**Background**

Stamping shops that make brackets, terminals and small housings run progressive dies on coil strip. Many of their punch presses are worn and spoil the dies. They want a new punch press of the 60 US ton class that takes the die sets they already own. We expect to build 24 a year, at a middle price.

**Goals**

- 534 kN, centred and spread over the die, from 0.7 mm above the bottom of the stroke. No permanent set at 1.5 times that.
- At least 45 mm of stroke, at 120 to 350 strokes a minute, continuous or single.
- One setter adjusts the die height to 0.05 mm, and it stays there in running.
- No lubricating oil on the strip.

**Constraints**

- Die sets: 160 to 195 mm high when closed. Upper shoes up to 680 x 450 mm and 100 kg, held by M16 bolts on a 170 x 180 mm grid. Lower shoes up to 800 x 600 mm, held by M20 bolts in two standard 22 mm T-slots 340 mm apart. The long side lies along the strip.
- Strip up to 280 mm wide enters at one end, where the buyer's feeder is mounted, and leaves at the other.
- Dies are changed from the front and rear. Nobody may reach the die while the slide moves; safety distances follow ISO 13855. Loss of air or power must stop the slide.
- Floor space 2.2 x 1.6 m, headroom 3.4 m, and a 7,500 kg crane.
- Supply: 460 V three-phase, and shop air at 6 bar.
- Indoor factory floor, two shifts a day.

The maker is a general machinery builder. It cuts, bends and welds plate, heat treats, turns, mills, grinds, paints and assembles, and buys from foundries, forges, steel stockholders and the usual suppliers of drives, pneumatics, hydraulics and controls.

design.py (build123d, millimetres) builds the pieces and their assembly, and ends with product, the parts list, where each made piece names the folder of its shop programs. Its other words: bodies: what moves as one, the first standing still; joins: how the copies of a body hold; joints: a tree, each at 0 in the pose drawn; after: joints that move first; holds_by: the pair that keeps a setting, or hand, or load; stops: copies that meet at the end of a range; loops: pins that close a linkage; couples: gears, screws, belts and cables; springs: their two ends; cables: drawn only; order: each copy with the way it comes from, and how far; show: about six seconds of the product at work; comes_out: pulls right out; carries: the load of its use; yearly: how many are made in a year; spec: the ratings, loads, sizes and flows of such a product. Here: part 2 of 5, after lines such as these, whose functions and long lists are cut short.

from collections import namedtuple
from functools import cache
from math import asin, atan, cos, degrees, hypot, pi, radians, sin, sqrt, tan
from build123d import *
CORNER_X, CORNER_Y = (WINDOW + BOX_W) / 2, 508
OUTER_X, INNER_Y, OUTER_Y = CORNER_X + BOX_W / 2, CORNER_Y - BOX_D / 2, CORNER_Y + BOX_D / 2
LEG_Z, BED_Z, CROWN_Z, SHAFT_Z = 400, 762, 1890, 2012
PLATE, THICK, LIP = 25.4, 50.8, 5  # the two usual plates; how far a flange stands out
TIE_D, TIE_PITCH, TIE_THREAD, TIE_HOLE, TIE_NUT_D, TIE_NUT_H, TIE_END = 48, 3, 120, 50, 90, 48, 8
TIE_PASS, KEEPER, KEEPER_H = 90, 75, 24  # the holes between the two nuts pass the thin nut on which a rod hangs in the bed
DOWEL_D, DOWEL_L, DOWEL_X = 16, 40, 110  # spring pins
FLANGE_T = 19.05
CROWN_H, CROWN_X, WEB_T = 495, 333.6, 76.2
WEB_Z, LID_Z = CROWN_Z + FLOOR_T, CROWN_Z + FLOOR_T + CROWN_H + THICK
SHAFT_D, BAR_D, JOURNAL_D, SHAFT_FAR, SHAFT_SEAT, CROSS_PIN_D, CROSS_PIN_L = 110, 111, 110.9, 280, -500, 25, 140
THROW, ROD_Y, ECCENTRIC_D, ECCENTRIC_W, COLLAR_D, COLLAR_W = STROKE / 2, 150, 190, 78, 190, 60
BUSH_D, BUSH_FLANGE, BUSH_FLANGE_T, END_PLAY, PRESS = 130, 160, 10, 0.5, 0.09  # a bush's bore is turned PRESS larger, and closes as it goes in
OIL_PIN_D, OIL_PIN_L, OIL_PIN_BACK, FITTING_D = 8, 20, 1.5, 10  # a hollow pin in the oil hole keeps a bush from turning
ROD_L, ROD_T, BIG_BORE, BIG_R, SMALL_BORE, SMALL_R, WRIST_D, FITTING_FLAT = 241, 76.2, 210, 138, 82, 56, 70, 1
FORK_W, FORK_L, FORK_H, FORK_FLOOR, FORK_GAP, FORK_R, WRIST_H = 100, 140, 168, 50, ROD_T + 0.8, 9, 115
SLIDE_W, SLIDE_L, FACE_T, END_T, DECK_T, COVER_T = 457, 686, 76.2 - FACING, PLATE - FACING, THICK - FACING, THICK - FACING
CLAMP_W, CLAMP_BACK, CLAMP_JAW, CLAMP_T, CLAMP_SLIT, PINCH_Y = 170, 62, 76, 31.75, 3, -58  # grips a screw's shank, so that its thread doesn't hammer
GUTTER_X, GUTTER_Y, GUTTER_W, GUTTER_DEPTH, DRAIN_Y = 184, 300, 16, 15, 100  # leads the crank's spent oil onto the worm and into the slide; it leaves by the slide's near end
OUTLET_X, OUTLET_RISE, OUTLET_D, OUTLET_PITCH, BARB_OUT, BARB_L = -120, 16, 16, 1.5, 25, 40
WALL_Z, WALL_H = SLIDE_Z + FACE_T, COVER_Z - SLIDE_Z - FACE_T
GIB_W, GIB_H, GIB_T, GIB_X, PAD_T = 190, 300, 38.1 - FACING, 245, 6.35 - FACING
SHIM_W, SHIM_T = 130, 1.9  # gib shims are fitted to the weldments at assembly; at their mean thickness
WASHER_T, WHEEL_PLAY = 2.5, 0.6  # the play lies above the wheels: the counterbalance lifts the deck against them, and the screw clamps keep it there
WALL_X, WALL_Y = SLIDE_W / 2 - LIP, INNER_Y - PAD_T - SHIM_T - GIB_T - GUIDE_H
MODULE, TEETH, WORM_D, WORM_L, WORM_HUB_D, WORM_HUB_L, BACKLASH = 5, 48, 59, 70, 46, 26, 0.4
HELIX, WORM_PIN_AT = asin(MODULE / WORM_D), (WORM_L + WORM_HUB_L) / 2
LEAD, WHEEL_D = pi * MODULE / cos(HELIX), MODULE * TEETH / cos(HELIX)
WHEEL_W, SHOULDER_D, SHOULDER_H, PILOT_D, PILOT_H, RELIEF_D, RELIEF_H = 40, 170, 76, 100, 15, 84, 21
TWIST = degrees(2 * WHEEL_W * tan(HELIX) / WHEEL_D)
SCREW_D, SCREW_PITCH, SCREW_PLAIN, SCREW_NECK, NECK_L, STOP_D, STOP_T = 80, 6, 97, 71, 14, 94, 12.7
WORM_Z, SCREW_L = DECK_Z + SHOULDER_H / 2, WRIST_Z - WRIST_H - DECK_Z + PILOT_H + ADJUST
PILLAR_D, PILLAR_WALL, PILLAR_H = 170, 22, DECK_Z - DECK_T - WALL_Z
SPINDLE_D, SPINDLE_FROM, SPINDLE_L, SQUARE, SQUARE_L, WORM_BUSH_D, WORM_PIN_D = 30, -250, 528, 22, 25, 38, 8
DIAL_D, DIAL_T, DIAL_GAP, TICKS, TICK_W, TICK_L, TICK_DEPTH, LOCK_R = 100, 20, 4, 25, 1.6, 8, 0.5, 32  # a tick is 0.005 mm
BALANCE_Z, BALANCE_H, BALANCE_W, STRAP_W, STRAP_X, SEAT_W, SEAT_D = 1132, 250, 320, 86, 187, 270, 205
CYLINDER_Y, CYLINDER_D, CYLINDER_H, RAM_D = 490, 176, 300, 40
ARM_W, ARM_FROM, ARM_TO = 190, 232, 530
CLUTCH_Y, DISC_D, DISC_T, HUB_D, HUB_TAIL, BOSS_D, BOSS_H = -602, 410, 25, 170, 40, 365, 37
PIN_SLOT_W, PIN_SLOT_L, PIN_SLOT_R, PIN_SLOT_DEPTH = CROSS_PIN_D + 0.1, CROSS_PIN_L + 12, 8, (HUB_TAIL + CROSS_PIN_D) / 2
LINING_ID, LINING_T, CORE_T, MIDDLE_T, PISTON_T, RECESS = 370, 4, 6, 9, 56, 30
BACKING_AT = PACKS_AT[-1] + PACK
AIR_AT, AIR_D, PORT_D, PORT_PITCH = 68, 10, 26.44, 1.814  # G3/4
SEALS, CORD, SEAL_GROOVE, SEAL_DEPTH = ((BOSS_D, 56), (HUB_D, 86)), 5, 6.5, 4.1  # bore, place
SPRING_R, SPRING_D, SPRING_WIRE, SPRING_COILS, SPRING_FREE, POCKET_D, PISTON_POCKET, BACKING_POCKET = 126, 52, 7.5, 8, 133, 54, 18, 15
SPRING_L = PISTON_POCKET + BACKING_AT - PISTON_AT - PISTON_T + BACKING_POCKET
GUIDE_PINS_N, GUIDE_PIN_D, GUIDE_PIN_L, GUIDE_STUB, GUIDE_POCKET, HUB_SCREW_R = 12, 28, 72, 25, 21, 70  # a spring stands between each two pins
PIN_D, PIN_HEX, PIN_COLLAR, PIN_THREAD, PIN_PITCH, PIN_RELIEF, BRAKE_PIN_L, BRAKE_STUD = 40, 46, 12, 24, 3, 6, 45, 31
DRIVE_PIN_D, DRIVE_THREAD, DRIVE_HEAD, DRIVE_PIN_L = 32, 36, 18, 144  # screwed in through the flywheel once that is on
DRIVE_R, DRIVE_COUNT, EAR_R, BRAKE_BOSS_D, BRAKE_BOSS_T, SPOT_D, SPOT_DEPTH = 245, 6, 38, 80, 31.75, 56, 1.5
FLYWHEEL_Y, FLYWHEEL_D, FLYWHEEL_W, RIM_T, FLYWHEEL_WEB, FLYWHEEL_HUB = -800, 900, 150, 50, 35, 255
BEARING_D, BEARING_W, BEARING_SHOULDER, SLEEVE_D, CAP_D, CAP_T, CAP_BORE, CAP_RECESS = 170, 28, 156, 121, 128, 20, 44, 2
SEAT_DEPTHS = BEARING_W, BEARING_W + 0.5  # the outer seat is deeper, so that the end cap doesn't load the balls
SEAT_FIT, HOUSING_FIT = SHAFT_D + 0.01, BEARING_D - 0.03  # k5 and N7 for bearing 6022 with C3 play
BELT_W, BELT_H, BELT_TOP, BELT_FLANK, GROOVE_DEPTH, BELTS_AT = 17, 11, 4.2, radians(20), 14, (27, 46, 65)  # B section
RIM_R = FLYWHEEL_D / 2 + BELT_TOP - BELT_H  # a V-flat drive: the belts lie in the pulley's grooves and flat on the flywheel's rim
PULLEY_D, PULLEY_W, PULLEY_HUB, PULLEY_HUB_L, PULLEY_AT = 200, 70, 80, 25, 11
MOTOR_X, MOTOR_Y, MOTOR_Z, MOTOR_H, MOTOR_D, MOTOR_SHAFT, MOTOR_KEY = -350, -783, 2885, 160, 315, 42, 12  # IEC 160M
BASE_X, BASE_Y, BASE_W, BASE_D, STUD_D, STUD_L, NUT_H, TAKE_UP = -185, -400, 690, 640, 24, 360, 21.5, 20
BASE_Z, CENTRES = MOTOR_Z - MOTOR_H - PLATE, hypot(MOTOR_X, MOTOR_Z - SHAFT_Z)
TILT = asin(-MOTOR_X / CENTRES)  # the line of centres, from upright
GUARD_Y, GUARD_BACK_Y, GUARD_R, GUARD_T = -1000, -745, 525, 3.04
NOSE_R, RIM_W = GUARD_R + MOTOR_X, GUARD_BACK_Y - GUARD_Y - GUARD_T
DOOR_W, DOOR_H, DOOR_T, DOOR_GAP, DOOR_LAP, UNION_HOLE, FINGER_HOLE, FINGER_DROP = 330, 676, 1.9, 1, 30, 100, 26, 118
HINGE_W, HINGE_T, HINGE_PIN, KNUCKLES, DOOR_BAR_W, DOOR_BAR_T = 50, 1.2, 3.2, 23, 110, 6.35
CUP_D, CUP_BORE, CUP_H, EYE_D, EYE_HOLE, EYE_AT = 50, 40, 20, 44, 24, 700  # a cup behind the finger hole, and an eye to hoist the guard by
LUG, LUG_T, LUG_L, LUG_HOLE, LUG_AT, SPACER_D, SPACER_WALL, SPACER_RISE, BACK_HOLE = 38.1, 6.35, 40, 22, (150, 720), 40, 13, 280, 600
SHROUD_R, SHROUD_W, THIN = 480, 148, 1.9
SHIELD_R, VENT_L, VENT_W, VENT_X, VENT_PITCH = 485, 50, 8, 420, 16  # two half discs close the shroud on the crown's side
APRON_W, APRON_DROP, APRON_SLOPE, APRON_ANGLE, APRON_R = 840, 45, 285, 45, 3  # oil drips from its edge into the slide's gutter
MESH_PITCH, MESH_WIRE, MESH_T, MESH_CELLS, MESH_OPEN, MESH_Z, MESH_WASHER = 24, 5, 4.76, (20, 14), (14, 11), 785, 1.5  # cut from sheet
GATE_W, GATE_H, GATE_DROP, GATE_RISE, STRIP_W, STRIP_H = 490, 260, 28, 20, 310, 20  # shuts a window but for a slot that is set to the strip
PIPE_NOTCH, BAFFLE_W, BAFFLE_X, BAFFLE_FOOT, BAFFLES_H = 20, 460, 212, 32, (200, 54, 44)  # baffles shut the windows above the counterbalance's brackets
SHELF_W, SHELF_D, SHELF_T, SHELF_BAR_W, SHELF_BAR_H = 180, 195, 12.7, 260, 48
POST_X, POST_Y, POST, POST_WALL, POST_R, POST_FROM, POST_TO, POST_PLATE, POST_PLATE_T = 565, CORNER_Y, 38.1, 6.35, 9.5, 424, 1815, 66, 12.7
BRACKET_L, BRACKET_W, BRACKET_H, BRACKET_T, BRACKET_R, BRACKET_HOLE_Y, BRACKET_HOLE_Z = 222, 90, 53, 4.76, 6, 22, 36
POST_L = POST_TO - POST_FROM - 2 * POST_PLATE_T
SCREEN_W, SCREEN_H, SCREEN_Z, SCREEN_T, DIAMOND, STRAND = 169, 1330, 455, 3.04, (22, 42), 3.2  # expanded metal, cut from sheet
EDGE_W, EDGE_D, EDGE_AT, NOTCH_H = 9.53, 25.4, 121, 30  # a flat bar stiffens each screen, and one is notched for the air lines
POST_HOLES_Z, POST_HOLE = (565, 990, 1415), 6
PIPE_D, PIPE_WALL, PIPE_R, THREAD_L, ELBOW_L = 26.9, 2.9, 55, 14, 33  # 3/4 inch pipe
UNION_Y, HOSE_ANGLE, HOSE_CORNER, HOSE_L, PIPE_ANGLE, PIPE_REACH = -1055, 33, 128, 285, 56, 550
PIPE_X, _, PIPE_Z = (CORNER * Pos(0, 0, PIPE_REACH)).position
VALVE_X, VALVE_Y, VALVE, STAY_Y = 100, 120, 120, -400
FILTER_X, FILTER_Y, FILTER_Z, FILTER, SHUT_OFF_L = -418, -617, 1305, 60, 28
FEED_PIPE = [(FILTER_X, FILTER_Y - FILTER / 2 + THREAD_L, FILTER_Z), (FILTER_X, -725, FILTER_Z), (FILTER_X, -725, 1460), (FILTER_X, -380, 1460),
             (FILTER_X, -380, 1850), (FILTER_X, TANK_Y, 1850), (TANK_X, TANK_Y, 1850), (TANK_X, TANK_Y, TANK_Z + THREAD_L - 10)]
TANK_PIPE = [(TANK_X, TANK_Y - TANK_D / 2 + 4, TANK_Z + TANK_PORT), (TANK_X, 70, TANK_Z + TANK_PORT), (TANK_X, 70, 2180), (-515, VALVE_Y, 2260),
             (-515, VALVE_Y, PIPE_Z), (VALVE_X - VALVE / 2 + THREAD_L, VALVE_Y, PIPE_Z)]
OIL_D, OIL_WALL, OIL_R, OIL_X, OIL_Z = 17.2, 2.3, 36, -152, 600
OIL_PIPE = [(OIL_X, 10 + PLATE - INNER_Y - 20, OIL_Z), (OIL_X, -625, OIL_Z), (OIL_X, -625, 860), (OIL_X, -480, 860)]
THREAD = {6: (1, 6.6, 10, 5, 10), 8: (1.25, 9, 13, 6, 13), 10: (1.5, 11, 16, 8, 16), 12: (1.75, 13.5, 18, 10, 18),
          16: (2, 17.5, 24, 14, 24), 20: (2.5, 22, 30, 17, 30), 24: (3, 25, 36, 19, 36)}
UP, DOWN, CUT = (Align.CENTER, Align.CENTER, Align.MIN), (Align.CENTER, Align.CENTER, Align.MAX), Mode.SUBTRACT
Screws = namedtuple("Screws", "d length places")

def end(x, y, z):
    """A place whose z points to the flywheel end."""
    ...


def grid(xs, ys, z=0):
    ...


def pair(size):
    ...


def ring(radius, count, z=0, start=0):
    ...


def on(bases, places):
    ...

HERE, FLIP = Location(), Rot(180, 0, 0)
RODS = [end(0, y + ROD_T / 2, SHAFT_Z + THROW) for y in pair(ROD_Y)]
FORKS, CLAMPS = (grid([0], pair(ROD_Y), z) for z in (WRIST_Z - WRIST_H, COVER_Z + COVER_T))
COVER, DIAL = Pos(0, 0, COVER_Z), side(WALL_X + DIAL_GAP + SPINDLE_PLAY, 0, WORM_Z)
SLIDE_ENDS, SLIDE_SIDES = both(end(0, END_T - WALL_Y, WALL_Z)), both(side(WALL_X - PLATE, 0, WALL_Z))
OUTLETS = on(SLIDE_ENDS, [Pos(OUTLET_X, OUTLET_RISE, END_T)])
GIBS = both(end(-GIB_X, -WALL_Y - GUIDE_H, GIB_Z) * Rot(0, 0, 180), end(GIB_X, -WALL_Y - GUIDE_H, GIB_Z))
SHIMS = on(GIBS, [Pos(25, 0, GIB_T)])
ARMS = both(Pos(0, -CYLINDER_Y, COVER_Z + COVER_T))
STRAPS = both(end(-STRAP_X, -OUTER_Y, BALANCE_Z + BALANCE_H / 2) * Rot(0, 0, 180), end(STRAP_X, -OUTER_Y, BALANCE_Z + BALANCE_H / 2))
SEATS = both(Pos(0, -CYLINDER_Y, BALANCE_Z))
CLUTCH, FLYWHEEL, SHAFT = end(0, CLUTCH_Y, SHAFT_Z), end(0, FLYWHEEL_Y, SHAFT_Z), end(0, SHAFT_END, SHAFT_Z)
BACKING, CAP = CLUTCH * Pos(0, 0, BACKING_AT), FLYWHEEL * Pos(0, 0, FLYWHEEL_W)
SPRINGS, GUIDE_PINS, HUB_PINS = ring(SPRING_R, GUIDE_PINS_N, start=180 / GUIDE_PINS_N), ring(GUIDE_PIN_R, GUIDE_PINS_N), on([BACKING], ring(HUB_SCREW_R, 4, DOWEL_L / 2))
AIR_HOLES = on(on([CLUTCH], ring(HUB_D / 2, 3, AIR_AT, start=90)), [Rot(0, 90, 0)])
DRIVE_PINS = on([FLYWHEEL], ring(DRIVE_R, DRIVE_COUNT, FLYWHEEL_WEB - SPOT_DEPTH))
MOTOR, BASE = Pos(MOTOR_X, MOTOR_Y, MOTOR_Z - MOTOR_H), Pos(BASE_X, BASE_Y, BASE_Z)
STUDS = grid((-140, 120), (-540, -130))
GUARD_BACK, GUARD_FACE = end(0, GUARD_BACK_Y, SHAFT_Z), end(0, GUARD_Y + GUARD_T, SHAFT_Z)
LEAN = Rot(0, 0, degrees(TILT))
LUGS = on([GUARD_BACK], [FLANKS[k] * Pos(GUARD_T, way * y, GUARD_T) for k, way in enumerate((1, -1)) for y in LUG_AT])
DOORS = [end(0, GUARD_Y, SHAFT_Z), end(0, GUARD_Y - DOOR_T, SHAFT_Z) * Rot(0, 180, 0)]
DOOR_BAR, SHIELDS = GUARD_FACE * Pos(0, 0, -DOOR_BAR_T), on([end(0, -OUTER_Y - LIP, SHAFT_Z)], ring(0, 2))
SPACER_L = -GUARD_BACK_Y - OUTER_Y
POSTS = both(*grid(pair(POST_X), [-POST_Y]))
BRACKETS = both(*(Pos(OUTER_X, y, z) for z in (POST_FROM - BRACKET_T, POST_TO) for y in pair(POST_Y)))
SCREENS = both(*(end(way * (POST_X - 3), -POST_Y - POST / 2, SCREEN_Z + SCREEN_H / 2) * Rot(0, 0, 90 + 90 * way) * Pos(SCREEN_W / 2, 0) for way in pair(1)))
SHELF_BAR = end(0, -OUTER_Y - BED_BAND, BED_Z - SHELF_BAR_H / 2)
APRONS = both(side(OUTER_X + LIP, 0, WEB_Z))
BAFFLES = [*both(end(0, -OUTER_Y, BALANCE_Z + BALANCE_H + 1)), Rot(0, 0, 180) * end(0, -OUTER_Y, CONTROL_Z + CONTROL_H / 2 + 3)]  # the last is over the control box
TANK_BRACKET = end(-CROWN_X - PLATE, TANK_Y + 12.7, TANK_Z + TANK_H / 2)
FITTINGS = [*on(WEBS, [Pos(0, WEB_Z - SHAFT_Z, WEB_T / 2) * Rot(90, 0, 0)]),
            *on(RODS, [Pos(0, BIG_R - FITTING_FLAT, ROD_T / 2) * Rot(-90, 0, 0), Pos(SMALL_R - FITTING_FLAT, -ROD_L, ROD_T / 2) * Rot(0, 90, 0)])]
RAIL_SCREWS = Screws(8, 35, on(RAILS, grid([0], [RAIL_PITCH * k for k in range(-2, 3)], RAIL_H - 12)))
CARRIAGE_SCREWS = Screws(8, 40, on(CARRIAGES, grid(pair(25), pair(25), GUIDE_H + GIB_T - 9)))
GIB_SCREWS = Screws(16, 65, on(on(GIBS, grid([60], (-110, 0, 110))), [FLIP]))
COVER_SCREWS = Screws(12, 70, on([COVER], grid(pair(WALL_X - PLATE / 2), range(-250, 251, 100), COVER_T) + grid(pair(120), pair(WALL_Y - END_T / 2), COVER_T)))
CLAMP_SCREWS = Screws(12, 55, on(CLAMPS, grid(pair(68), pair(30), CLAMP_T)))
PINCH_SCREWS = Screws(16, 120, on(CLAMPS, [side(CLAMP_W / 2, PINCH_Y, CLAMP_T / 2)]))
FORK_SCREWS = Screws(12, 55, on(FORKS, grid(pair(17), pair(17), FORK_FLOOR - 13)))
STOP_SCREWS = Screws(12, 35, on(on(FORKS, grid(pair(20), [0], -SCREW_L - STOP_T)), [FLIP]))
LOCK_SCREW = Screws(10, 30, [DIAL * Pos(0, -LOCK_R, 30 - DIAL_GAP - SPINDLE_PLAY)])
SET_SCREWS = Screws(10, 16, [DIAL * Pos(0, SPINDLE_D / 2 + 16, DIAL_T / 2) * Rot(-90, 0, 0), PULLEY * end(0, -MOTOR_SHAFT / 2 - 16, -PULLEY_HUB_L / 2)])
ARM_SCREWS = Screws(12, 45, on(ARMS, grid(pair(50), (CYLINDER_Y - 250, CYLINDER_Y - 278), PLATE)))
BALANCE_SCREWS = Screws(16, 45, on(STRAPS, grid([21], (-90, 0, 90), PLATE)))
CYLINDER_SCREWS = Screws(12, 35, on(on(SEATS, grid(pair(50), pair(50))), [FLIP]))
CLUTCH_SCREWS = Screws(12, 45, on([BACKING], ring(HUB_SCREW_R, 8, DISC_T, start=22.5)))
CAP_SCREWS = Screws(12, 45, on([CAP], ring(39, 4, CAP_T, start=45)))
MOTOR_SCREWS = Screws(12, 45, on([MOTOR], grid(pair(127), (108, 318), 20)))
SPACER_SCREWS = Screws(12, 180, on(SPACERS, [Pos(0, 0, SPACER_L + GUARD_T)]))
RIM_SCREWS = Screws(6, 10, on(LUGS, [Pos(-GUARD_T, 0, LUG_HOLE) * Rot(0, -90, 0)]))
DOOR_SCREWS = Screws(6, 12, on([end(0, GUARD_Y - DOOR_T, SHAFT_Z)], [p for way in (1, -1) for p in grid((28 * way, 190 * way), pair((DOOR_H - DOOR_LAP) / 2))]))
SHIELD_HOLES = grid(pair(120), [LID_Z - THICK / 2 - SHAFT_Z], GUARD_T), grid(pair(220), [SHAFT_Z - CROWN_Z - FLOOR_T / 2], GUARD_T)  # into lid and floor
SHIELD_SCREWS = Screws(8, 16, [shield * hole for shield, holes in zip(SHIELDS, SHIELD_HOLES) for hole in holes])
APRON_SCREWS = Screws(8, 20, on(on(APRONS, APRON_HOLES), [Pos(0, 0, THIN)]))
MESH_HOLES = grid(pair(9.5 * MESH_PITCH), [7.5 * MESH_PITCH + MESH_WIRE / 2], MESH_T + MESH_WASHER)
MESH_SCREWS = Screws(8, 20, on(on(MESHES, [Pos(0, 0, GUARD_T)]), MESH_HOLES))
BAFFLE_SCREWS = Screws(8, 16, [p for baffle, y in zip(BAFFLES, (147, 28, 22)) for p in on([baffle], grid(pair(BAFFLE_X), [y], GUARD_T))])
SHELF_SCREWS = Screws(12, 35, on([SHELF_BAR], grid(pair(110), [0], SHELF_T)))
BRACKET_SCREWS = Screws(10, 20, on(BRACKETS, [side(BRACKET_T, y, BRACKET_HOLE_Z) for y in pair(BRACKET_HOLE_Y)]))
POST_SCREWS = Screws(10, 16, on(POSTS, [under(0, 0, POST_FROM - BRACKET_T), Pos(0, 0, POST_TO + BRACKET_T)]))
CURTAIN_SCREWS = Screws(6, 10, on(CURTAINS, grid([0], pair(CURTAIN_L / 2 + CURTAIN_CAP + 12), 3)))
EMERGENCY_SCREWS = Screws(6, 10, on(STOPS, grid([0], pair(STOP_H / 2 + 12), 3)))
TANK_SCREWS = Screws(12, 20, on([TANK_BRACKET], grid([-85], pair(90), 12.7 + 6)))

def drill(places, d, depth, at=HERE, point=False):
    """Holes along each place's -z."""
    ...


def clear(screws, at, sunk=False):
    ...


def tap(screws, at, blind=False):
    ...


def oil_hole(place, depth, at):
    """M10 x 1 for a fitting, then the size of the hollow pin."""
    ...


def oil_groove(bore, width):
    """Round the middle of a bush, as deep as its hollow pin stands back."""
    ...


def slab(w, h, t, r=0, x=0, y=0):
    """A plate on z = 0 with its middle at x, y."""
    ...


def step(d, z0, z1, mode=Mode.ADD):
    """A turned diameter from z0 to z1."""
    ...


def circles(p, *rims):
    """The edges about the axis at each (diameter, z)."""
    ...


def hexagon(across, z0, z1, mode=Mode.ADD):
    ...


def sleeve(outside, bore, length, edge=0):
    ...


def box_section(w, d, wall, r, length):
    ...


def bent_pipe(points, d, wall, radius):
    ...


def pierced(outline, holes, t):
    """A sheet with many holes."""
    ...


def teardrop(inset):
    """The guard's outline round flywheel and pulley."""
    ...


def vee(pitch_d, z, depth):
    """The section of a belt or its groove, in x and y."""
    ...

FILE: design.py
def make_main_bush():
    with BuildPart() as p:
        step(BUSH_D + PRESS, 0, WEB_T)
        step(BUSH_FLANGE, WEB_T, WEB_T + BUSH_FLANGE_T)
        step(BAR_D + PRESS, 0, WEB_T + BUSH_FLANGE_T, CUT)
        chamfer(circles(p, (BUSH_D + PRESS, 0), (BAR_D + PRESS, 0), (BAR_D + PRESS, WEB_T + BUSH_FLANGE_T)), 1)
        oil_groove(BAR_D + PRESS, WEB_T)
        drill([Pos(0, 0, WEB_T / 2) * Rot(-90, 0, 0)], OIL_PIN_D, BUSH_D)
    return p.part

def make_rod():
    with BuildPart() as p:
        with BuildSketch() as s:
            Circle(BIG_R)
            with Locations((0, -ROD_L)):
                Circle(SMALL_R)
            Polygon((-40, -ROD_L), (40, -ROD_L), (70, 0), (-70, 0), align=None)
            fillet([v for v in s.vertices() if 1 < abs(v.X) < 70 and -ROD_L + 1 < v.Y < 0], 30)
            Circle(BIG_BORE / 2, mode=CUT)
            with Locations((0, -ROD_L)):
                Circle(SMALL_BORE / 2, mode=CUT)
        extrude(amount=ROD_T)
        with Locations(*on([RODS[0].inverse()], FITTINGS[4:6])):
            Box(ROD_T, ROD_T, FITTING_FLAT, align=UP, mode=CUT)  # flats for the oil fittings
        for place in FITTINGS[4:6]:
            oil_hole(place, 45, RODS[0])
    return p.part


def make_rod_bush(outside, bore):
    with BuildPart() as p:
        add(sleeve(outside + PRESS, bore + PRESS, ROD_T, 1))
        oil_groove(bore + PRESS, ROD_T)
        drill([Pos(0, 0, ROD_T / 2) * Rot(90, 0, 0)], OIL_PIN_D, outside)
    return p.part

def make_wrist_pin():
    with BuildPart() as p:
        step(WRIST_D + PRESS, -FORK_L / 2, FORK_L / 2)
        chamfer(p.edges().filter_by(GeomType.CIRCLE), 2)
    return p.part


def make_fork():
    with BuildPart() as p:
        with BuildSketch(Plane.YZ):
            with Locations((0, FORK_H / 2)):
                Rectangle(FORK_L, FORK_H)
            with Locations((0, FORK_FLOOR + FORK_H / 2)):
                RectangleRounded(FORK_GAP, FORK_H, FORK_R, mode=CUT)
        extrude(amount=FORK_W / 2, both=True)
        drill([end(0, -FORK_L / 2, WRIST_H)], WRIST_D, FORK_L)
        clear(FORK_SCREWS, FORKS[0], sunk=True)
    return p.part


# ---- Slide
def make_slide_face():
    with BuildPart() as p:
        add(slab(SLIDE_W, SLIDE_L, FACE_T, 6))
        tap(Screws(16, 30, on(grid((-170, 0, 170), (-270, -90, 90, 270)), [FLIP])), HERE, blind=True)  # for the upper die
    return p.part


def make_slide_end():
    with BuildPart() as p:
        add(slab(2 * WALL_X, WALL_H, END_T, y=WALL_H / 2))
        drill(OUTLETS[:1], OUTLET_D, END_T, SLIDE_ENDS[0])
        tap(RAIL_SCREWS, SLIDE_ENDS[0])
        tap(COVER_SCREWS._replace(places=COVER_SCREWS.places[-4:]), SLIDE_ENDS[0], blind=True)
    return p.part


def make_slide_side():
    with BuildPart() as p:
        add(slab(2 * (WALL_Y - END_T), WALL_H, PLATE, y=WALL_H / 2))
        drill([Pos(0, WORM_Z - WALL_Z, PLATE)], WORM_BUSH_D, PLATE)
        drill([Pos(DIAL_D / 2 + 6, WORM_Z - WALL_Z, PLATE)], 4, 1, point=True)  # the dial's index
        tap(COVER_SCREWS, SLIDE_SIDES[0], blind=True)
    return p.part


def make_slide_pillar():
    return sleeve(PILLAR_D, PILLAR_D - 2 * PILLAR_WALL, PILLAR_H)


DECK_CLAMPS = grid(pair(150), pair(220), DECK_T)


def make_slide_deck():
    with BuildPart() as p:
        add(slab(2 * (WALL_X - PLATE), 2 * (WALL_Y - END_T), DECK_T))
        drill(grid([0], pair(ROD_Y), DECK_T), PILOT_D, DECK_T)
        drill(DECK_CLAMPS, 9, DECK_T)  # hold it on the mill's table, and let the oil down
    return p.part


DRAINS = grid((0, -WORM_PIN_AT), [0], COVER_T) + grid(pair(GUTTER_X), pair(DRAIN_Y), COVER_T)  # over the worm, whose pin is driven in through the second, and under the aprons


def make_slide_cover():
    with BuildPart() as p:
        add(slab(2 * WALL_X, 2 * WALL_Y, COVER_T, 6))
        with BuildSketch(Plane.XY.offset(COVER_T)):
            RectangleRounded(2 * GUTTER_X + GUTTER_W, 2 * GUTTER_Y + GUTTER_W, GUTTER_W / 2)
            with Locations(*grid([0], pair(GUTTER_Y / 2))):
                Rectangle(2 * GUTTER_X - GUTTER_W, GUTTER_Y - GUTTER_W, mode=CUT)
        extrude(amount=-GUTTER_DEPTH, mode=CUT)
        drill(DRAINS, GUTTER_W - 1, COVER_T)
        drill(grid([0], pair(ROD_Y), COVER_T), PILOT_D, COVER_T)
        clear(COVER_SCREWS, COVER)
        for screws in ARM_SCREWS, CLAMP_SCREWS:
            tap(screws, COVER, blind=True)
    return p.part


def make_screw_clamp():
    with BuildPart() as p:
        add(slab(CLAMP_W, CLAMP_BACK + CLAMP_JAW, CLAMP_T, 6, y=(CLAMP_BACK - CLAMP_JAW) / 2))
        step(SCREW_D + 0.1, 0, CLAMP_T, CUT)
        Box(CLAMP_SLIT, CLAMP_JAW, CLAMP_T, align=(Align.CENTER, Align.MAX, Align.MIN), mode=CUT)
        clear(CLAMP_SCREWS, CLAMPS[0])
        clear(PINCH_SCREWS._replace(length=CLAMP_W / 2), CLAMPS[0])
        tap(PINCH_SCREWS, CLAMPS[0], blind=True)
    return p.part


def make_adjusting_screw():
    with BuildPart() as p:
        step(SCREW_D, -SCREW_L, 0)
        chamfer(circles(p, (SCREW_D, -SCREW_L)), 4)
        add(Pos(0, 0, -SCREW_PLAIN) * sleeve(SCREW_D, SCREW_NECK, NECK_L), mode=CUT)  # thread relief
        tap(FORK_SCREWS, FORKS[0], blind=True)
        tap(STOP_SCREWS, FORKS[0], blind=True)
    return p.part


def make_stop_plate():
    with BuildPart() as p:
        step(STOP_D, -SCREW_L - STOP_T, -SCREW_L)
        clear(STOP_SCREWS, FORKS[0])
    return p.part


@cache
def make_wheel_blank():
    with BuildPart() as p:
        step(PILOT_D - 0.1, -PILOT_H, SHOULDER_H + PILOT_H)
        step(SHOULDER_D, 0, SHOULDER_H)
        step(WHEEL_D + 2 * MODULE, (SHOULDER_H - WHEEL_W) / 2, (SHOULDER_H + WHEEL_W) / 2)
        step(SCREW_D, -PILOT_H, SHOULDER_H, CUT)
        step(RELIEF_D, SHOULDER_H + PILOT_H - RELIEF_H, SHOULDER_H + PILOT_H, CUT)
        chamfer(circles(p, (PILOT_D - 0.1, -PILOT_H), (PILOT_D - 0.1, SHOULDER_H + PILOT_H)), 1)
    return p.part


@cache
def make_worm_wheel():
    """Involute teeth at the worm's lead angle."""
    pressure, root, tip = atan(tan(radians(20)) / cos(HELIX)), WHEEL_D / 2 - 1.25 * MODULE, WHEEL_D / 2 + MODULE + 0.5
    base = WHEEL_D / 2 * cos(pressure)

    def flank(r, way):
        lean = atan(sqrt(r * r - base * base) / base)
        half = pi / 2 / TEETH + BACKLASH / WHEEL_D - (tan(pressure) - pressure) + (tan(lean) - lean)
        return r * cos(half), way * r * sin(half)

    with BuildSketch() as gap:
        with BuildLine():
            for way in pair(1):
                ThreePointArc(*(flank(r, way) for r in (root, WHEEL_D / 2, tip)))
            for r in root, tip:
                Line(flank(r, -1), flank(r, 1))
        make_face()
    cutter = Solid.extrude_linear_with_rotation(gap.face(), (0, 0, 0), (0, 0, WHEEL_W), TWIST)
    with BuildPart() as p:
        add(make_wheel_blank())
        with Locations(*ring(0, TEETH, (SHOULDER_H - WHEEL_W) / 2, start=180 / TEETH)):
            add(cutter, mode=CUT)
    return p.part


WORM_TIP, WORM_ROOT = WORM_D / 2 + MODULE, WORM_D / 2 - 1.25 * MODULE
WORM_GROOVE = LEAD / 2 + BACKLASH - 2.5 * MODULE * tan(radians(20))  # width at the root
WORM_PIN = Pos(0, 0, -WORM_PIN_AT) * Rot(-90, 0, 0)


def make_worm():
    top = WORM_GROOVE / 2 + (WORM_TIP + 1 - WORM_ROOT) * tan(radians(20))
    with BuildPart() as turn:
        with BuildSketch(Plane.XZ):
            Polygon((WORM_ROOT, -WORM_GROOVE / 2), (WORM_TIP + 1, -top), (WORM_TIP + 1, top), (WORM_ROOT, WORM_GROOVE / 2), align=None)
        sweep(path=Edge.make_helix(LEAD, LEAD, WORM_D / 2), is_frenet=True)
    with BuildPart() as p:
        step(2 * WORM_TIP, -WORM_L / 2, WORM_L / 2)
        for k in range(-4, 3):
            add(Pos(0, 0, k * LEAD) * turn.part, mode=CUT)
        step(WORM_HUB_D, -WORM_L / 2 - WORM_HUB_L, -WORM_L / 2)
        step(SPINDLE_D, -WORM_L, WORM_L, CUT)
        drill([WORM_PIN * Pos(0, 0, WORM_HUB_D / 2)], WORM_PIN_D, WORM_HUB_D)
    return p.part


def make_worm_shaft():
    top = SPINDLE_FROM + SPINDLE_L
    with BuildPart() as p:
        step(SPINDLE_D - 0.05, SPINDLE_FROM, top)
        with BuildSketch(Plane.XY.offset(top)):  # for a 22 mm socket and crank
            Circle(SPINDLE_D)
            Rectangle(SQUARE, SQUARE, mode=CUT)
        extrude(amount=-SQUARE_L, mode=CUT)
        drill([WORM_PIN * Pos(0, 0, SPINDLE_D / 2)], WORM_PIN_D, SPINDLE_D)
    return p.part


def make_dial():
    with BuildPart() as p:
        add(sleeve(DIAL_D, SPINDLE_D, DIAL_T, 1))
        with BuildSketch(Plane.XY.offset(DIAL_T)), PolarLocations(DIAL_D / 2 - 2 - TICK_L / 2, TICKS):
            SlotOverall(TICK_L, TICK_W)
        extrude(amount=-TICK_DEPTH, mode=CUT)
        tap(LOCK_SCREW, DIAL)
        drill([Pos(0, DIAL_D / 2, DIAL_T / 2) * Rot(-90, 0, 0)], SET_SCREWS.d, DIAL_D / 2)
    return p.part


def make_gib():
    with BuildPart() as p:
        add(slab(GIB_W, GIB_H, GIB_T, 6))
        clear(CARRIAGE_SCREWS, GIBS[1], sunk=True)
        clear(GIB_SCREWS, GIBS[1])
    return p.part


def make_gib_backing(t):
    """The pad that is welded to a column, or the shim on it."""
    with BuildPart() as p:
        add(slab(SHIM_W, GIB_H, t, 6))
        clear(GIB_SCREWS, SHIMS[1])
    return p.part


def make_wheel_washer():
    return sleeve(SHOULDER_D, PILOT_D + 1, WASHER_T)


# ---- Counterbalance
def make_balance_arm():
    with BuildPart() as p:
        add(slab(ARM_W, ARM_TO - ARM_FROM, PLATE, 20, y=CYLINDER_Y - (ARM_TO + ARM_FROM) / 2))
        drill([Pos(0, 0, PLATE)], 25, PLATE)
        clear(ARM_SCREWS, ARMS[0])
    return p.part


def make_balance_strap():
    with BuildPart() as p:
        add(slab(STRAP_W, BALANCE_H, PLATE, 3))
        clear(BALANCE_SCREWS, STRAPS[1])
    return p.part


def make_balance_face():
    return slab(BALANCE_W, BALANCE_H, PLATE, 3)


def make_balance_seat():
    with BuildPart() as p:
        add(slab(SEAT_W, SEAT_D, FLANGE_T, y=CYLINDER_Y - OUTER_Y - PLATE + SEAT_D / 2))
        clear(CYLINDER_SCREWS, SEATS[0])
    return p.part


# ---- Clutch and brake
def make_clutch_hub():
    """Shrunk on hot, which also seals the air holes; the slot in its tail runs onto the cross pin, which stops it with those holes in line."""
    bore = SEAT_FIT - PRESS
    with BuildPart() as p:
        step(HUB_D - 0.2, -HUB_TAIL, BACKING_AT)
        step(DISC_D, 0, DISC_T)
        step(BOSS_D - 0.2, DISC_T, DISC_T + BOSS_H)
        step(bore, -HUB_TAIL, BACKING_AT, CUT)
        chamfer(circles(p, (DISC_D, 0), (DISC_D, DISC_T), (HUB_D - 0.2, -HUB_TAIL), (HUB_D - 0.2, BACKING_AT), (bore, -HUB_TAIL)), 1)
        for d, z in SEALS:
            add(Pos(0, 0, z - SEAL_GROOVE / 2) * sleeve(d, d - 2 * SEAL_DEPTH, SEAL_GROOVE), mode=CUT)
        drill(AIR_HOLES, AIR_D, HUB_D / 2, CLUTCH)
        with BuildSketch(Plane.XY.offset(-HUB_TAIL)):
            RectangleRounded(PIN_SLOT_W, PIN_SLOT_L, PIN_SLOT_R)  # its closed ends keep the pin in
        extrude(amount=PIN_SLOT_DEPTH, mode=CUT)
        drill(HUB_PINS, DOWEL_D, DOWEL_L + 2, CLUTCH, point=True)
        tap(CLUTCH_SCREWS, CLUTCH, blind=True)
    return p.part


def make_piston():
    with BuildPart() as p:
        step(DISC_D, 0, PISTON_T)
        step(HUB_D, 0, PISTON_T, CUT)
        step(BOSS_D, 0, RECESS, CUT)
        chamfer(circles(p, (BOSS_D, 0), (HUB_D, RECESS), (DISC_D, 0), (DISC_D, PISTON_T)), 1.5)
        drill(on(SPRINGS, [Pos(0, 0, PISTON_T)]), POCKET_D, PISTON_POCKET)
        drill(on(GUIDE_PINS, [Pos(0, 0, PISTON_T)]), GUIDE_PIN_D + 0.5, GUIDE_POCKET)
    return p.part


def make_backing_disc():
    with BuildPart() as p:
        add(sleeve(DISC_D, SHAFT_D + 0.1, DISC_T, 1))
        drill(on(SPRINGS, [FLIP]), POCKET_D, BACKING_POCKET)
        drill(on(GUIDE_PINS, [FLIP]), GUIDE_STUB, DISC_T)
        drill(on(HUB_PINS, [Pos(0, 0, DISC_T)]), DOWEL_D, 2 * DISC_T, BACKING)
        clear(CLUTCH_SCREWS, BACKING)
    return p.part


def make_middle_plate():
    with BuildPart() as p:
        add(sleeve(DISC_D, HUB_D + 6, MIDDLE_T))
        drill(on(SPRINGS, [FLIP]), POCKET_D + 2, MIDDLE_T)
        drill(on(GUIDE_PINS, [FLIP]), GUIDE_PIN_D + 1, MIDDLE_T)
    return p.part


def make_guide_pin():
    """Its shoulder keeps it between backing disc and piston."""
    with BuildPart() as p:
        step(GUIDE_PIN_D, -GUIDE_PIN_L, 0)
        step(GUIDE_STUB + 0.06, 0, DISC_T)
        chamfer(circles(p, (GUIDE_PIN_D, -GUIDE_PIN_L), (GUIDE_STUB + 0.06, DISC_T)), 1)
    return p.part


def make_friction_plate(radius, count, pin, outside=DISC_D):
    """A ring with ears that slide on pins."""
    with BuildPart() as p:
        with BuildSketch() as s:
            Circle(outside / 2)
            with PolarLocations((radius + DISC_D / 2 - 30) / 2, count):
                SlotCenterToCenter(radius - DISC_D / 2 + 30, 2 * EAR_R)
            fillet([v for v in s.vertices() if abs(hypot(v.X, v.Y) - outside / 2) < 0.01], 12)
            Circle(LINING_ID / 2, mode=CUT)
            with PolarLocations(radius, count):
                Circle(pin / 2 + 0.5, mode=CUT)
        extrude(amount=CORE_T)
    return p.part


def make_brake_pin():
    with BuildPart() as p:
        hexagon(PIN_HEX, 0, PIN_COLLAR)
        step(PIN_D, PIN_COLLAR, BRAKE_PIN_L)
        step(PIN_THREAD, -BRAKE_STUD, -PIN_RELIEF)
        step(PIN_THREAD - 1.5 * PIN_PITCH, -PIN_RELIEF, 0)
        chamfer(circles(p, (PIN_D, BRAKE_PIN_L), (PIN_THREAD, -BRAKE_STUD)), 2)
    return p.part


def make_drive_pin():
    with BuildPart() as p:
        hexagon(PIN_HEX, 0, DRIVE_HEAD)
        step(DRIVE_THREAD - 1.5 * PIN_PITCH, -PIN_RELIEF, 0)
        step(DRIVE_THREAD, -FLYWHEEL_WEB, -PIN_RELIEF)
        step(DRIVE_PIN_D, -DRIVE_PIN_L, -FLYWHEEL_WEB)
        chamfer(circles(p, (DRIVE_PIN_D, -DRIVE_PIN_L)), 4)
        chamfer(circles(p, (DRIVE_THREAD, -FLYWHEEL_WEB)), 1.5)
    return p.part

def make_clutch_spring():
    return sleeve(SPRING_D, SPRING_D - 2 * SPRING_WIRE, SPRING_L)


# ---- Flywheel and motor drive
def flywheel_body(stock=0):
    """Rim, web and hub with their draft and fillets; stock lies on the faces that are machined."""
    rim, draft = RIM_R, (FLYWHEEL_W - FLYWHEEL_WEB) * tan(radians(2))
    bore = BEARING_SHOULDER / 2 - stock
    with BuildPart() as p:
        with BuildSketch(Plane.XZ) as s:
            Polygon((bore, 0), (rim + 2 * stock, 0), (rim + stock, FLYWHEEL_W), (rim - RIM_T + draft, FLYWHEEL_W), (rim - RIM_T, FLYWHEEL_WEB),
                    (FLYWHEEL_HUB / 2, FLYWHEEL_WEB), (FLYWHEEL_HUB / 2 - draft, FLYWHEEL_W), (bore, FLYWHEEL_W), align=None)
            fillet([v for v in s.vertices() if abs(v.Y - FLYWHEEL_WEB) < 0.01], 15)
        revolve(axis=Axis.Z)
    return p.part


SLING_HOLES = ring(330, 4, FLYWHEEL_WEB, start=45)

def make_flywheel():
    with BuildPart() as p:
        add(flywheel_body())
        step(HOUSING_FIT, 0, SEAT_DEPTHS[0], CUT)
        step(HOUSING_FIT, FLYWHEEL_W - SEAT_DEPTHS[1], FLYWHEEL_W, CUT)
        drill(DRIVE_PINS, DRIVE_THREAD, FLYWHEEL_WEB, FLYWHEEL)
        drill(on(DRIVE_PINS, [FLIP]), SPOT_D, SPOT_DEPTH, FLYWHEEL)
        drill(SLING_HOLES, 22, FLYWHEEL_WEB)
    return p.part


INNER_SLEEVE_L, MIDDLE_SLEEVE_L = CLUTCH_Y - BACKING_AT - DISC_T - FLYWHEEL_Y, FLYWHEEL_W - 2 * BEARING_W


def make_sleeve(length):
    return sleeve(SLEEVE_D, SHAFT_D + 0.2, length, 0.5)


def make_end_cap():
    with BuildPart() as p:
        add(sleeve(CAP_D, CAP_BORE, CAP_T, 1))
        step(BAR_D, 0, CAP_RECESS, CUT)  # clears the shaft, so that the screws clamp the inner rings
        clear(CAP_SCREWS, CAP)
    return p.part


KEYWAY_W, KEYWAY_TO = MOTOR_KEY + 0.1, MOTOR_SHAFT / 2 + 3.3  # DIN 6885, width D10


def make_pulley():
    with BuildPart() as p:
        step(PULLEY_D + 2 * BELT_TOP, 0, PULLEY_W)
        step(PULLEY_HUB, -PULLEY_HUB_L, 0)
        step(MOTOR_SHAFT, -PULLEY_HUB_L, PULLEY_W, CUT)
        with BuildSketch(Plane.XZ):
            for z in BELTS_AT:
                Polygon(*vee(PULLEY_D, z - PULLEY_AT, GROOVE_DEPTH), align=None)
        revolve(axis=Axis.Z, mode=CUT)
        with Locations((KEYWAY_TO / 2, 0)):
            Box(KEYWAY_TO, KEYWAY_W, 2 * PULLEY_W, mode=CUT)
        drill([end(0, -PULLEY_HUB / 2, -PULLEY_HUB_L / 2)], SET_SCREWS.d, PULLEY_HUB / 2)
    return p.part


def make_motor_base():
    with BuildPart() as p:
        add(slab(BASE_W, BASE_D, PLATE, 15))
        drill(on(STUDS, [Pos(0, 0, BASE_Z + PLATE)]), STUD_D + 1, PLATE, BASE)
        tap(MOTOR_SCREWS, BASE)
    return p.part


# ---- Guards
def make_guard_face():
    with BuildPart() as p:
        with BuildSketch():
            add(teardrop(0))
            RectangleRounded(2 * (DOOR_W - DOOR_LAP), DOOR_H - 2 * DOOR_LAP, 10, mode=CUT)
        extrude(amount=GUARD_T)
        clear(DOOR_SCREWS, GUARD_FACE)
    return p.part


def make_door_bar():
    """Behind the doors, it takes their screws and keeps fingers from the flywheel"""
    with BuildPart() as p:
        with BuildSketch():
            Rectangle(DOOR_BAR_W, DOOR_H)
            with Locations(*grid([0], pair((DOOR_H - DOOR_LAP) / 2))):
                RectangleRounded(440, DOOR_LAP, 5)
            Circle(38, mode=CUT)
            with Locations((0, -FINGER_DROP)):
                Circle(CUP_BORE / 2, mode=CUT)
        extrude(amount=DOOR_BAR_T)
        tap(DOOR_SCREWS, DOOR_BAR)
    return p.part


def make_finger_cup():
    with BuildPart() as p:
        step(CUP_D, 0, CUP_H)
        step(CUP_BORE, 3, CUP_H, CUT)
    return p.part


def make_guard_eye():
    with BuildPart() as p:
        with BuildSketch():
            Rectangle(EYE_D / 2, EYE_D, align=(Align.MAX, Align.CENTER))
            with Locations((-EYE_D / 2, 0)):
                Circle(EYE_D / 2)
                Circle(EYE_HOLE / 2, mode=CUT)
        extrude(amount=LUG_T)
    return p.part


def make_guard_band(nose):
    """The band round the guard is longer than a sheet, so the nose is a piece of its own"""
    with BuildPart() as p:
        with BuildSketch():
            add(teardrop(0))
            add(teardrop(GUARD_T), mode=CUT)
            x, y = GUARD_R * cos(TILT), GUARD_R * sin(TILT)
            with Locations(LEAN * Pos(0, CENTRES)):
                Polygon((0, 0), (x, y), (0, GUARD_R), (-x, y), align=None, mode=Mode.INTERSECT if nose else CUT)
        extrude(amount=RIM_W)
        if not nose:
            clear(RIM_SCREWS, GUARD_BACK)
    return p.part


def make_guard_back():
    with BuildPart() as p:
        with BuildSketch():
            add(teardrop(GUARD_T + 1))
            Circle(BACK_HOLE / 2, mode=CUT)
            with Locations((MOTOR_X, MOTOR_Z - SHAFT_Z + TAKE_UP / 2)):
                SlotCenterToCenter(TAKE_UP, 160, rotation=90, mode=CUT)  # the motor rises as the belts stretch
        extrude(amount=GUARD_T)
        clear(SPACER_SCREWS, GUARD_BACK)
    return p.part


def make_guard_lug():
    with BuildPart() as p:
        with BuildSketch(Plane.XZ):
            Polygon((0, 0), (LUG, 0), (LUG, LUG_T), (LUG_T, LUG_T), (LUG_T, LUG), (0, LUG), align=None)
        extrude(amount=LUG_L / 2, both=True)
        drill(RIM_SCREWS.places[:1], RIM_SCREWS.d, RIM_SCREWS.length, LUGS[0])
    return p.part


def make_guard_spacer():
    return sleeve(SPACER_D, SPACER_D - 2 * SPACER_WALL, SPACER_L)


def make_door():
    with BuildPart() as p:
        with BuildSketch():
            with Locations((DOOR_GAP + DOOR_W / 2, 0)):
                RectangleRounded(DOOR_W, DOOR_H, 2)
            Circle(UNION_HOLE / 2, mode=CUT)
            with Locations((0, -FINGER_DROP)):
                Circle(FINGER_HOLE / 2, mode=CUT)
        extrude(amount=DOOR_T)
        clear(DOOR_SCREWS, DOORS[0])
    return p.part


def make_shroud():
    return sleeve(2 * SHROUD_R, 2 * (SHROUD_R - THIN), SHROUD_W)


def make_shield():
    with BuildPart() as p:
        with BuildSketch():
            Circle(SHIELD_R)
            split(bisect_by=Plane.XZ.offset(-0.5), keep=Keep.BOTTOM)
            Circle(HUB_D / 2 + 4, mode=CUT)
            with Locations(*grid(pair(CORNER_X), [0])):
                Circle(BRAKE_BOSS_D / 2 + 4, mode=CUT)
            with Locations(*grid(pair(CORNER_X), [SPACER_RISE])):
                Circle(SPACER_D / 2 + 4, mode=CUT)
            with Locations(*grid(pair(VENT_X), [VENT_PITCH * k for k in range(1, 10)])):
                SlotOverall(VENT_L, VENT_W, mode=CUT)
        extrude(amount=GUARD_T)
        drill(sum(SHIELD_HOLES, []), THREAD[SHIELD_SCREWS.d][1], GUARD_T)
    return p.part


def make_apron():
    a = radians(APRON_ANGLE)
    inner = [(0, 0), (-APRON_DROP, 0), (-APRON_DROP - APRON_SLOPE * cos(a), -APRON_SLOPE * sin(a))]
    outer = [(0, THIN), (-APRON_DROP - THIN * tan(a / 2), THIN), (inner[2][0] - THIN * sin(a), inner[2][1] + THIN * cos(a))]
    with BuildPart() as p:
        with BuildSketch(Plane.YZ):
            with BuildLine():
                FilletPolyline(*inner, radius=APRON_R)
                FilletPolyline(*outer, radius=APRON_R + THIN)
                for k in 0, 2:
                    Line(inner[k], outer[k])
            make_face()
        extrude(amount=APRON_W / 2, both=True)
        clear(APRON_SCREWS, APRONS[0])
    return p.part


def make_window_mesh():
    """Each one's opening is shut by a gate with a slot for the strip."""
    (across, high), (gap, rise) = MESH_CELLS, MESH_OPEN
    cells = [((i - across / 2 + 0.5) * MESH_PITCH, (j + 0.5) * MESH_PITCH + MESH_WIRE / 2) for i in range(across) for j in range(high)
             if j >= rise or abs(i - across / 2 + 0.5) > gap / 2]
    screws = [(round(p.position.X), round(p.position.Y)) for p in MESH_HOLES]
    with BuildSketch() as s:
        Rectangle(across * MESH_PITCH + MESH_WIRE, high * MESH_PITCH + MESH_WIRE, align=(Align.CENTER, Align.MIN))
        Rectangle(gap * MESH_PITCH - MESH_WIRE, rise * MESH_PITCH, align=(Align.CENTER, Align.MIN), mode=CUT)
    cell = Rectangle(MESH_PITCH - MESH_WIRE, MESH_PITCH - MESH_WIRE).wire()
    hole = Circle(THREAD[MESH_SCREWS.d][1] / 2).wire()
    return pierced(s, [Pos(x, y) * (hole if (round(x), round(y)) in screws else cell) for x, y in cells], MESH_T)


def make_strip_gate(pipe=False):
    """The near one is notched from below, to slip over the oil pipe and slide past it."""
    with BuildPart() as p:
        with BuildSketch():
            level = MESH_HOLES[0].position.Y
            with Locations((0, level - GATE_DROP)):
                RectangleRounded(GATE_W, GATE_H, 8)
            with Locations((0, level)):
                SlotOverall(STRIP_W, STRIP_H, mode=CUT)
            with Locations(*((hole.position.X, level) for hole in MESH_HOLES)):
                SlotCenterToCenter(2 * GATE_RISE, THREAD[MESH_SCREWS.d][1], rotation=90, mode=CUT)
            if pipe:
                with Locations((OIL_X, OIL_PIPE[-1][2] - MESH_Z + GATE_RISE - 40)):
                    SlotCenterToCenter(80, PIPE_NOTCH, rotation=90, mode=CUT)
        extrude(amount=GUARD_T)
    return p.part


def make_baffle(k, y, w):
    """Its foot covers the gap behind the counterbalance's bracket; the air hose or the oil lines pass its slot."""
    with BuildPart() as p:
        with BuildSketch(Plane.YZ) as s:
            Polygon((0, 0), (BAFFLES_H[k], 0), (BAFFLES_H[k], GUARD_T), (GUARD_T, GUARD_T), (GUARD_T, BAFFLE_FOOT), (0, BAFFLE_FOOT), align=None)
            fillet(s.vertices().sort_by_distance((GUARD_T, GUARD_T))[0], APRON_R)
            fillet(s.vertices().sort_by_distance((0, 0))[0], APRON_R + GUARD_T)
        extrude(amount=BAFFLE_W / 2, both=True)
        with BuildSketch(), Locations((-130, y)):
            SlotOverall(w, 16)
        extrude(amount=GUARD_T, mode=CUT)
        clear(BAFFLE_SCREWS, BAFFLES[k])
    return p.part


def make_top_baffle():
    with BuildPart() as p:
        add(slab(BAFFLE_W, BAFFLES_H[2], GUARD_T, y=BAFFLES_H[2] / 2))
        clear(BAFFLE_SCREWS, BAFFLES[2])
    return p.part


def make_screen(lines=()):
    """It ends 12 mm from the column; `lines` are the points at which a pipe or hose passes."""
    (w, h), shrink = DIAMOND, 1 - STRAND * hypot(*DIAMOND) / (DIAMOND[0] * DIAMOND[1])
    across, high = int(SCREEN_W / w - 1.2), int(SCREEN_H / h - 1.2)
    notches = [(SCREENS[0].inverse() * Pos(line)).position for line in lines]
    cells = [(i * w / 2, j * h / 2) for i in range(-across, across + 1) for j in range(-high, high + 1) if (i + j) % 2]
    with BuildSketch() as s:
        Rectangle(SCREEN_W, SCREEN_H)
        for x, y, _ in notches:
            with Locations((SCREEN_W / 2, y)):
                SlotCenterToCenter(SCREEN_W - 2 * x, NOTCH_H, mode=CUT)
    cell = Wire.make_polygon([(w * shrink / 2, 0), (0, h * shrink / 2), (-w * shrink / 2, 0), (0, -h * shrink / 2)])
    return pierced(s, [Pos(x, y) * cell for x, y in cells if all(x < v.X - NOTCH_H or abs(y - v.Y) > h for v in notches)], SCREEN_T)


def make_pipe_screen():
    return make_screen([(FILTER_X, FILTER_Y, FILTER_Z), FEED_PIPE[2]])


def make_screen_edge():
    return slab(EDGE_W, EDGE_D, SCREEN_H)


def make_post():
    with BuildPart() as p:
        add(box_section(POST, POST, POST_WALL, POST_R, POST_L))
        foot = Pos(0, 0, POST_FROM + POST_PLATE_T)
        drill(CURTAIN_SCREWS.places, CURTAIN_SCREWS.d, CURTAIN_SCREWS.length, POSTS[0] * foot)
        drill(EMERGENCY_SCREWS.places, EMERGENCY_SCREWS.d, EMERGENCY_SCREWS.length, POSTS[2] * foot)
        drill([end(0, -POST / 2, z) for z in POST_HOLES_Z], POST_HOLE, POST_WALL, foot)
    return p.part


def make_post_plate():
    with BuildPart() as p:
        add(slab(POST_PLATE, POST_PLATE, POST_PLATE_T, 4))
        step(POST_SCREWS.d, 0, POST_PLATE_T, CUT)
    return p.part


def make_post_bracket():
    with BuildPart() as p:
        with BuildSketch(Plane.XZ) as s:
            Polygon((0, 0), (BRACKET_L, 0), (BRACKET_L, BRACKET_T), (BRACKET_T, BRACKET_T), (BRACKET_T, BRACKET_H), (0, BRACKET_H), align=None)
            fillet(s.vertices().sort_by_distance((BRACKET_T, BRACKET_T))[0], BRACKET_R)
            fillet(s.vertices().sort_by_distance((0, 0))[0], BRACKET_R + BRACKET_T)
        extrude(amount=BRACKET_W / 2, both=True)
        drill([Pos(POST_X - OUTER_X, 0, BRACKET_T)], 11, BRACKET_T)
        clear(BRACKET_SCREWS, BRACKETS[0])
    return p.part


def make_shelf_bar():
    with BuildPart() as p:
        add(slab(SHELF_BAR_W, SHELF_BAR_H, SHELF_T, 3))
        clear(SHELF_SCREWS, SHELF_BAR)
    return p.part


def make_shelf():
    return slab(SHELF_W, SHELF_D, SHELF_T, 3, y=-SHELF_D / 2)


def make_shelf_rib():
    with BuildPart() as p:
        with BuildSketch():
            Polygon((0, 0), (25 - SHELF_D, 0), (25 - SHELF_D, -14), (0, SHELF_T - SHELF_BAR_H), align=None)
        extrude(amount=SHELF_T)
    return p.part


# ---- Pipes and their brackets
DROP_PIPE_L = PIPE_REACH - HOSE_L - ELBOW_L + 2 * THREAD_L
LONG_PIPE_L = VALVE_Y - UNION_Y - 2 * (ELBOW_L - THREAD_L)

VALVE_PIPE_L = PIPE_X - VALVE_X - VALVE / 2 - ELBOW_L + 2 * THREAD_L


def threaded(pipe, points):
    """Both ends are R3/4 (ISO 7-1) for the fittings' Rp3/4 ports, drawn without the 1:16 taper"""
    with BuildPart() as p:
        add(pipe)
        for tip, behind in points[:2], points[::-1][:2]:
            add(Plane(tip, z_dir=Vector(behind) - Vector(tip)) * sleeve(PIPE_D + 1, PORT_D, THREAD_L + 4), mode=CUT)
    return p.part


def make_pipe(length):
    return threaded(sleeve(PIPE_D, PIPE_D - 2 * PIPE_WALL, length), [(0, 0, 0), (0, 0, length)])


def make_feed_pipe():
    return threaded(bent_pipe(FEED_PIPE, PIPE_D, PIPE_WALL, PIPE_R), FEED_PIPE)


def make_tank_pipe():
    return threaded(bent_pipe(TANK_PIPE, PIPE_D, PIPE_WALL, PIPE_R), TANK_PIPE)


def make_oil_pipe():
    return bent_pipe(OIL_PIPE, OIL_D, OIL_WALL, OIL_R)


def make_pipe_stay():
    with BuildPart() as p:
        with BuildSketch():
            Polygon((-110, LID_Z - PIPE_Z), (-40, LID_Z - PIPE_Z), (24, -8), (0, 0), (-18, 17), align=None)
            Circle(28)
            Circle(PIPE_D / 2 + 0.4, mode=CUT)
        extrude(amount=FLANGE_T)
    return p.part


def make_tank_bracket():
    with BuildPart() as p:
        add(slab(110, 230, 12.7, x=-55))
        tap(TANK_SCREWS, TANK_BRACKET)
    return p.part


# ---- Bought: fasteners
@cache
def make_cap_screw(d, length):
    _, _, head, key, _ = THREAD[d]
    with BuildPart() as p:
        step(d, -length, 0)
        step(head, 0, d)
        hexagon(key, 0.45 * d, d, CUT)
    return p.part


@cache
def make_bolt(d, length):
    with BuildPart() as p:
        step(d, -length, 0)
        hexagon(THREAD[d][4], 0, 0.63 * d)
    return p.part


def make_button_screw(d, length):
    with BuildPart() as p:
        step(d, -length, 0)
        Cone(0.875 * d, 0.45 * d, 0.55 * d, align=UP)
        hexagon(4, 0.15 * d, d, CUT)
    return p.part

def make_set_screw(d, length):
    with BuildPart() as p:
        step(d, -length, 0)
        hexagon(d / 2, -4, 0, CUT)
    return p.part


def make_nut(d, height):
    with BuildPart() as p:
        hexagon(THREAD[d][4], 0, height)
        step(d, 0, height, CUT)
    return p.part


def make_spring_pin(d, length):
    wall = {8: 1.5, 16: 3}[d]
    with BuildPart() as p:
        add(sleeve(d, d - 2 * wall, length, wall / 3))
        Box(d / 8, d, length, align=(Align.CENTER, Align.MIN, Align.MIN), mode=CUT)
    return p.part


def make_dowel(d, length):
    with BuildPart() as p:
        step(d, 0, length)
        chamfer(p.edges().filter_by(GeomType.CIRCLE), d / 10)
    return p.part


def make_keeper_nut():
    with BuildPart() as p:
        hexagon(KEEPER, 0, KEEPER_H)
        step(TIE_D, 0, KEEPER_H, CUT)
    return p.part


def make_oil_outlet():
    with BuildPart() as p:
        step(OUTLET_D, -12, 0)
        hexagon(19, 0, BARB_OUT + 10)
        with Locations(Pos(0, 0, BARB_OUT) * Rot(90, 0, 0)):
            step(14, 0, BARB_L)
            step(11, 0, BARB_L, CUT)
        step(11, -12, BARB_OUT + 5, CUT)
    return p.part


def make_plug():
    with BuildPart() as p:
        step(OUTLET_D, -10, 0)
        hexagon(8, -5, 0, CUT)
    return p.part


def make_oil_fitting():
    with BuildPart() as p:
        step(FITTING_D, -5.5, 0)
        hexagon(13, 0, 8)
        step(11, 8, 16)
        step(4, -5.5, 16, CUT)
    return p.part
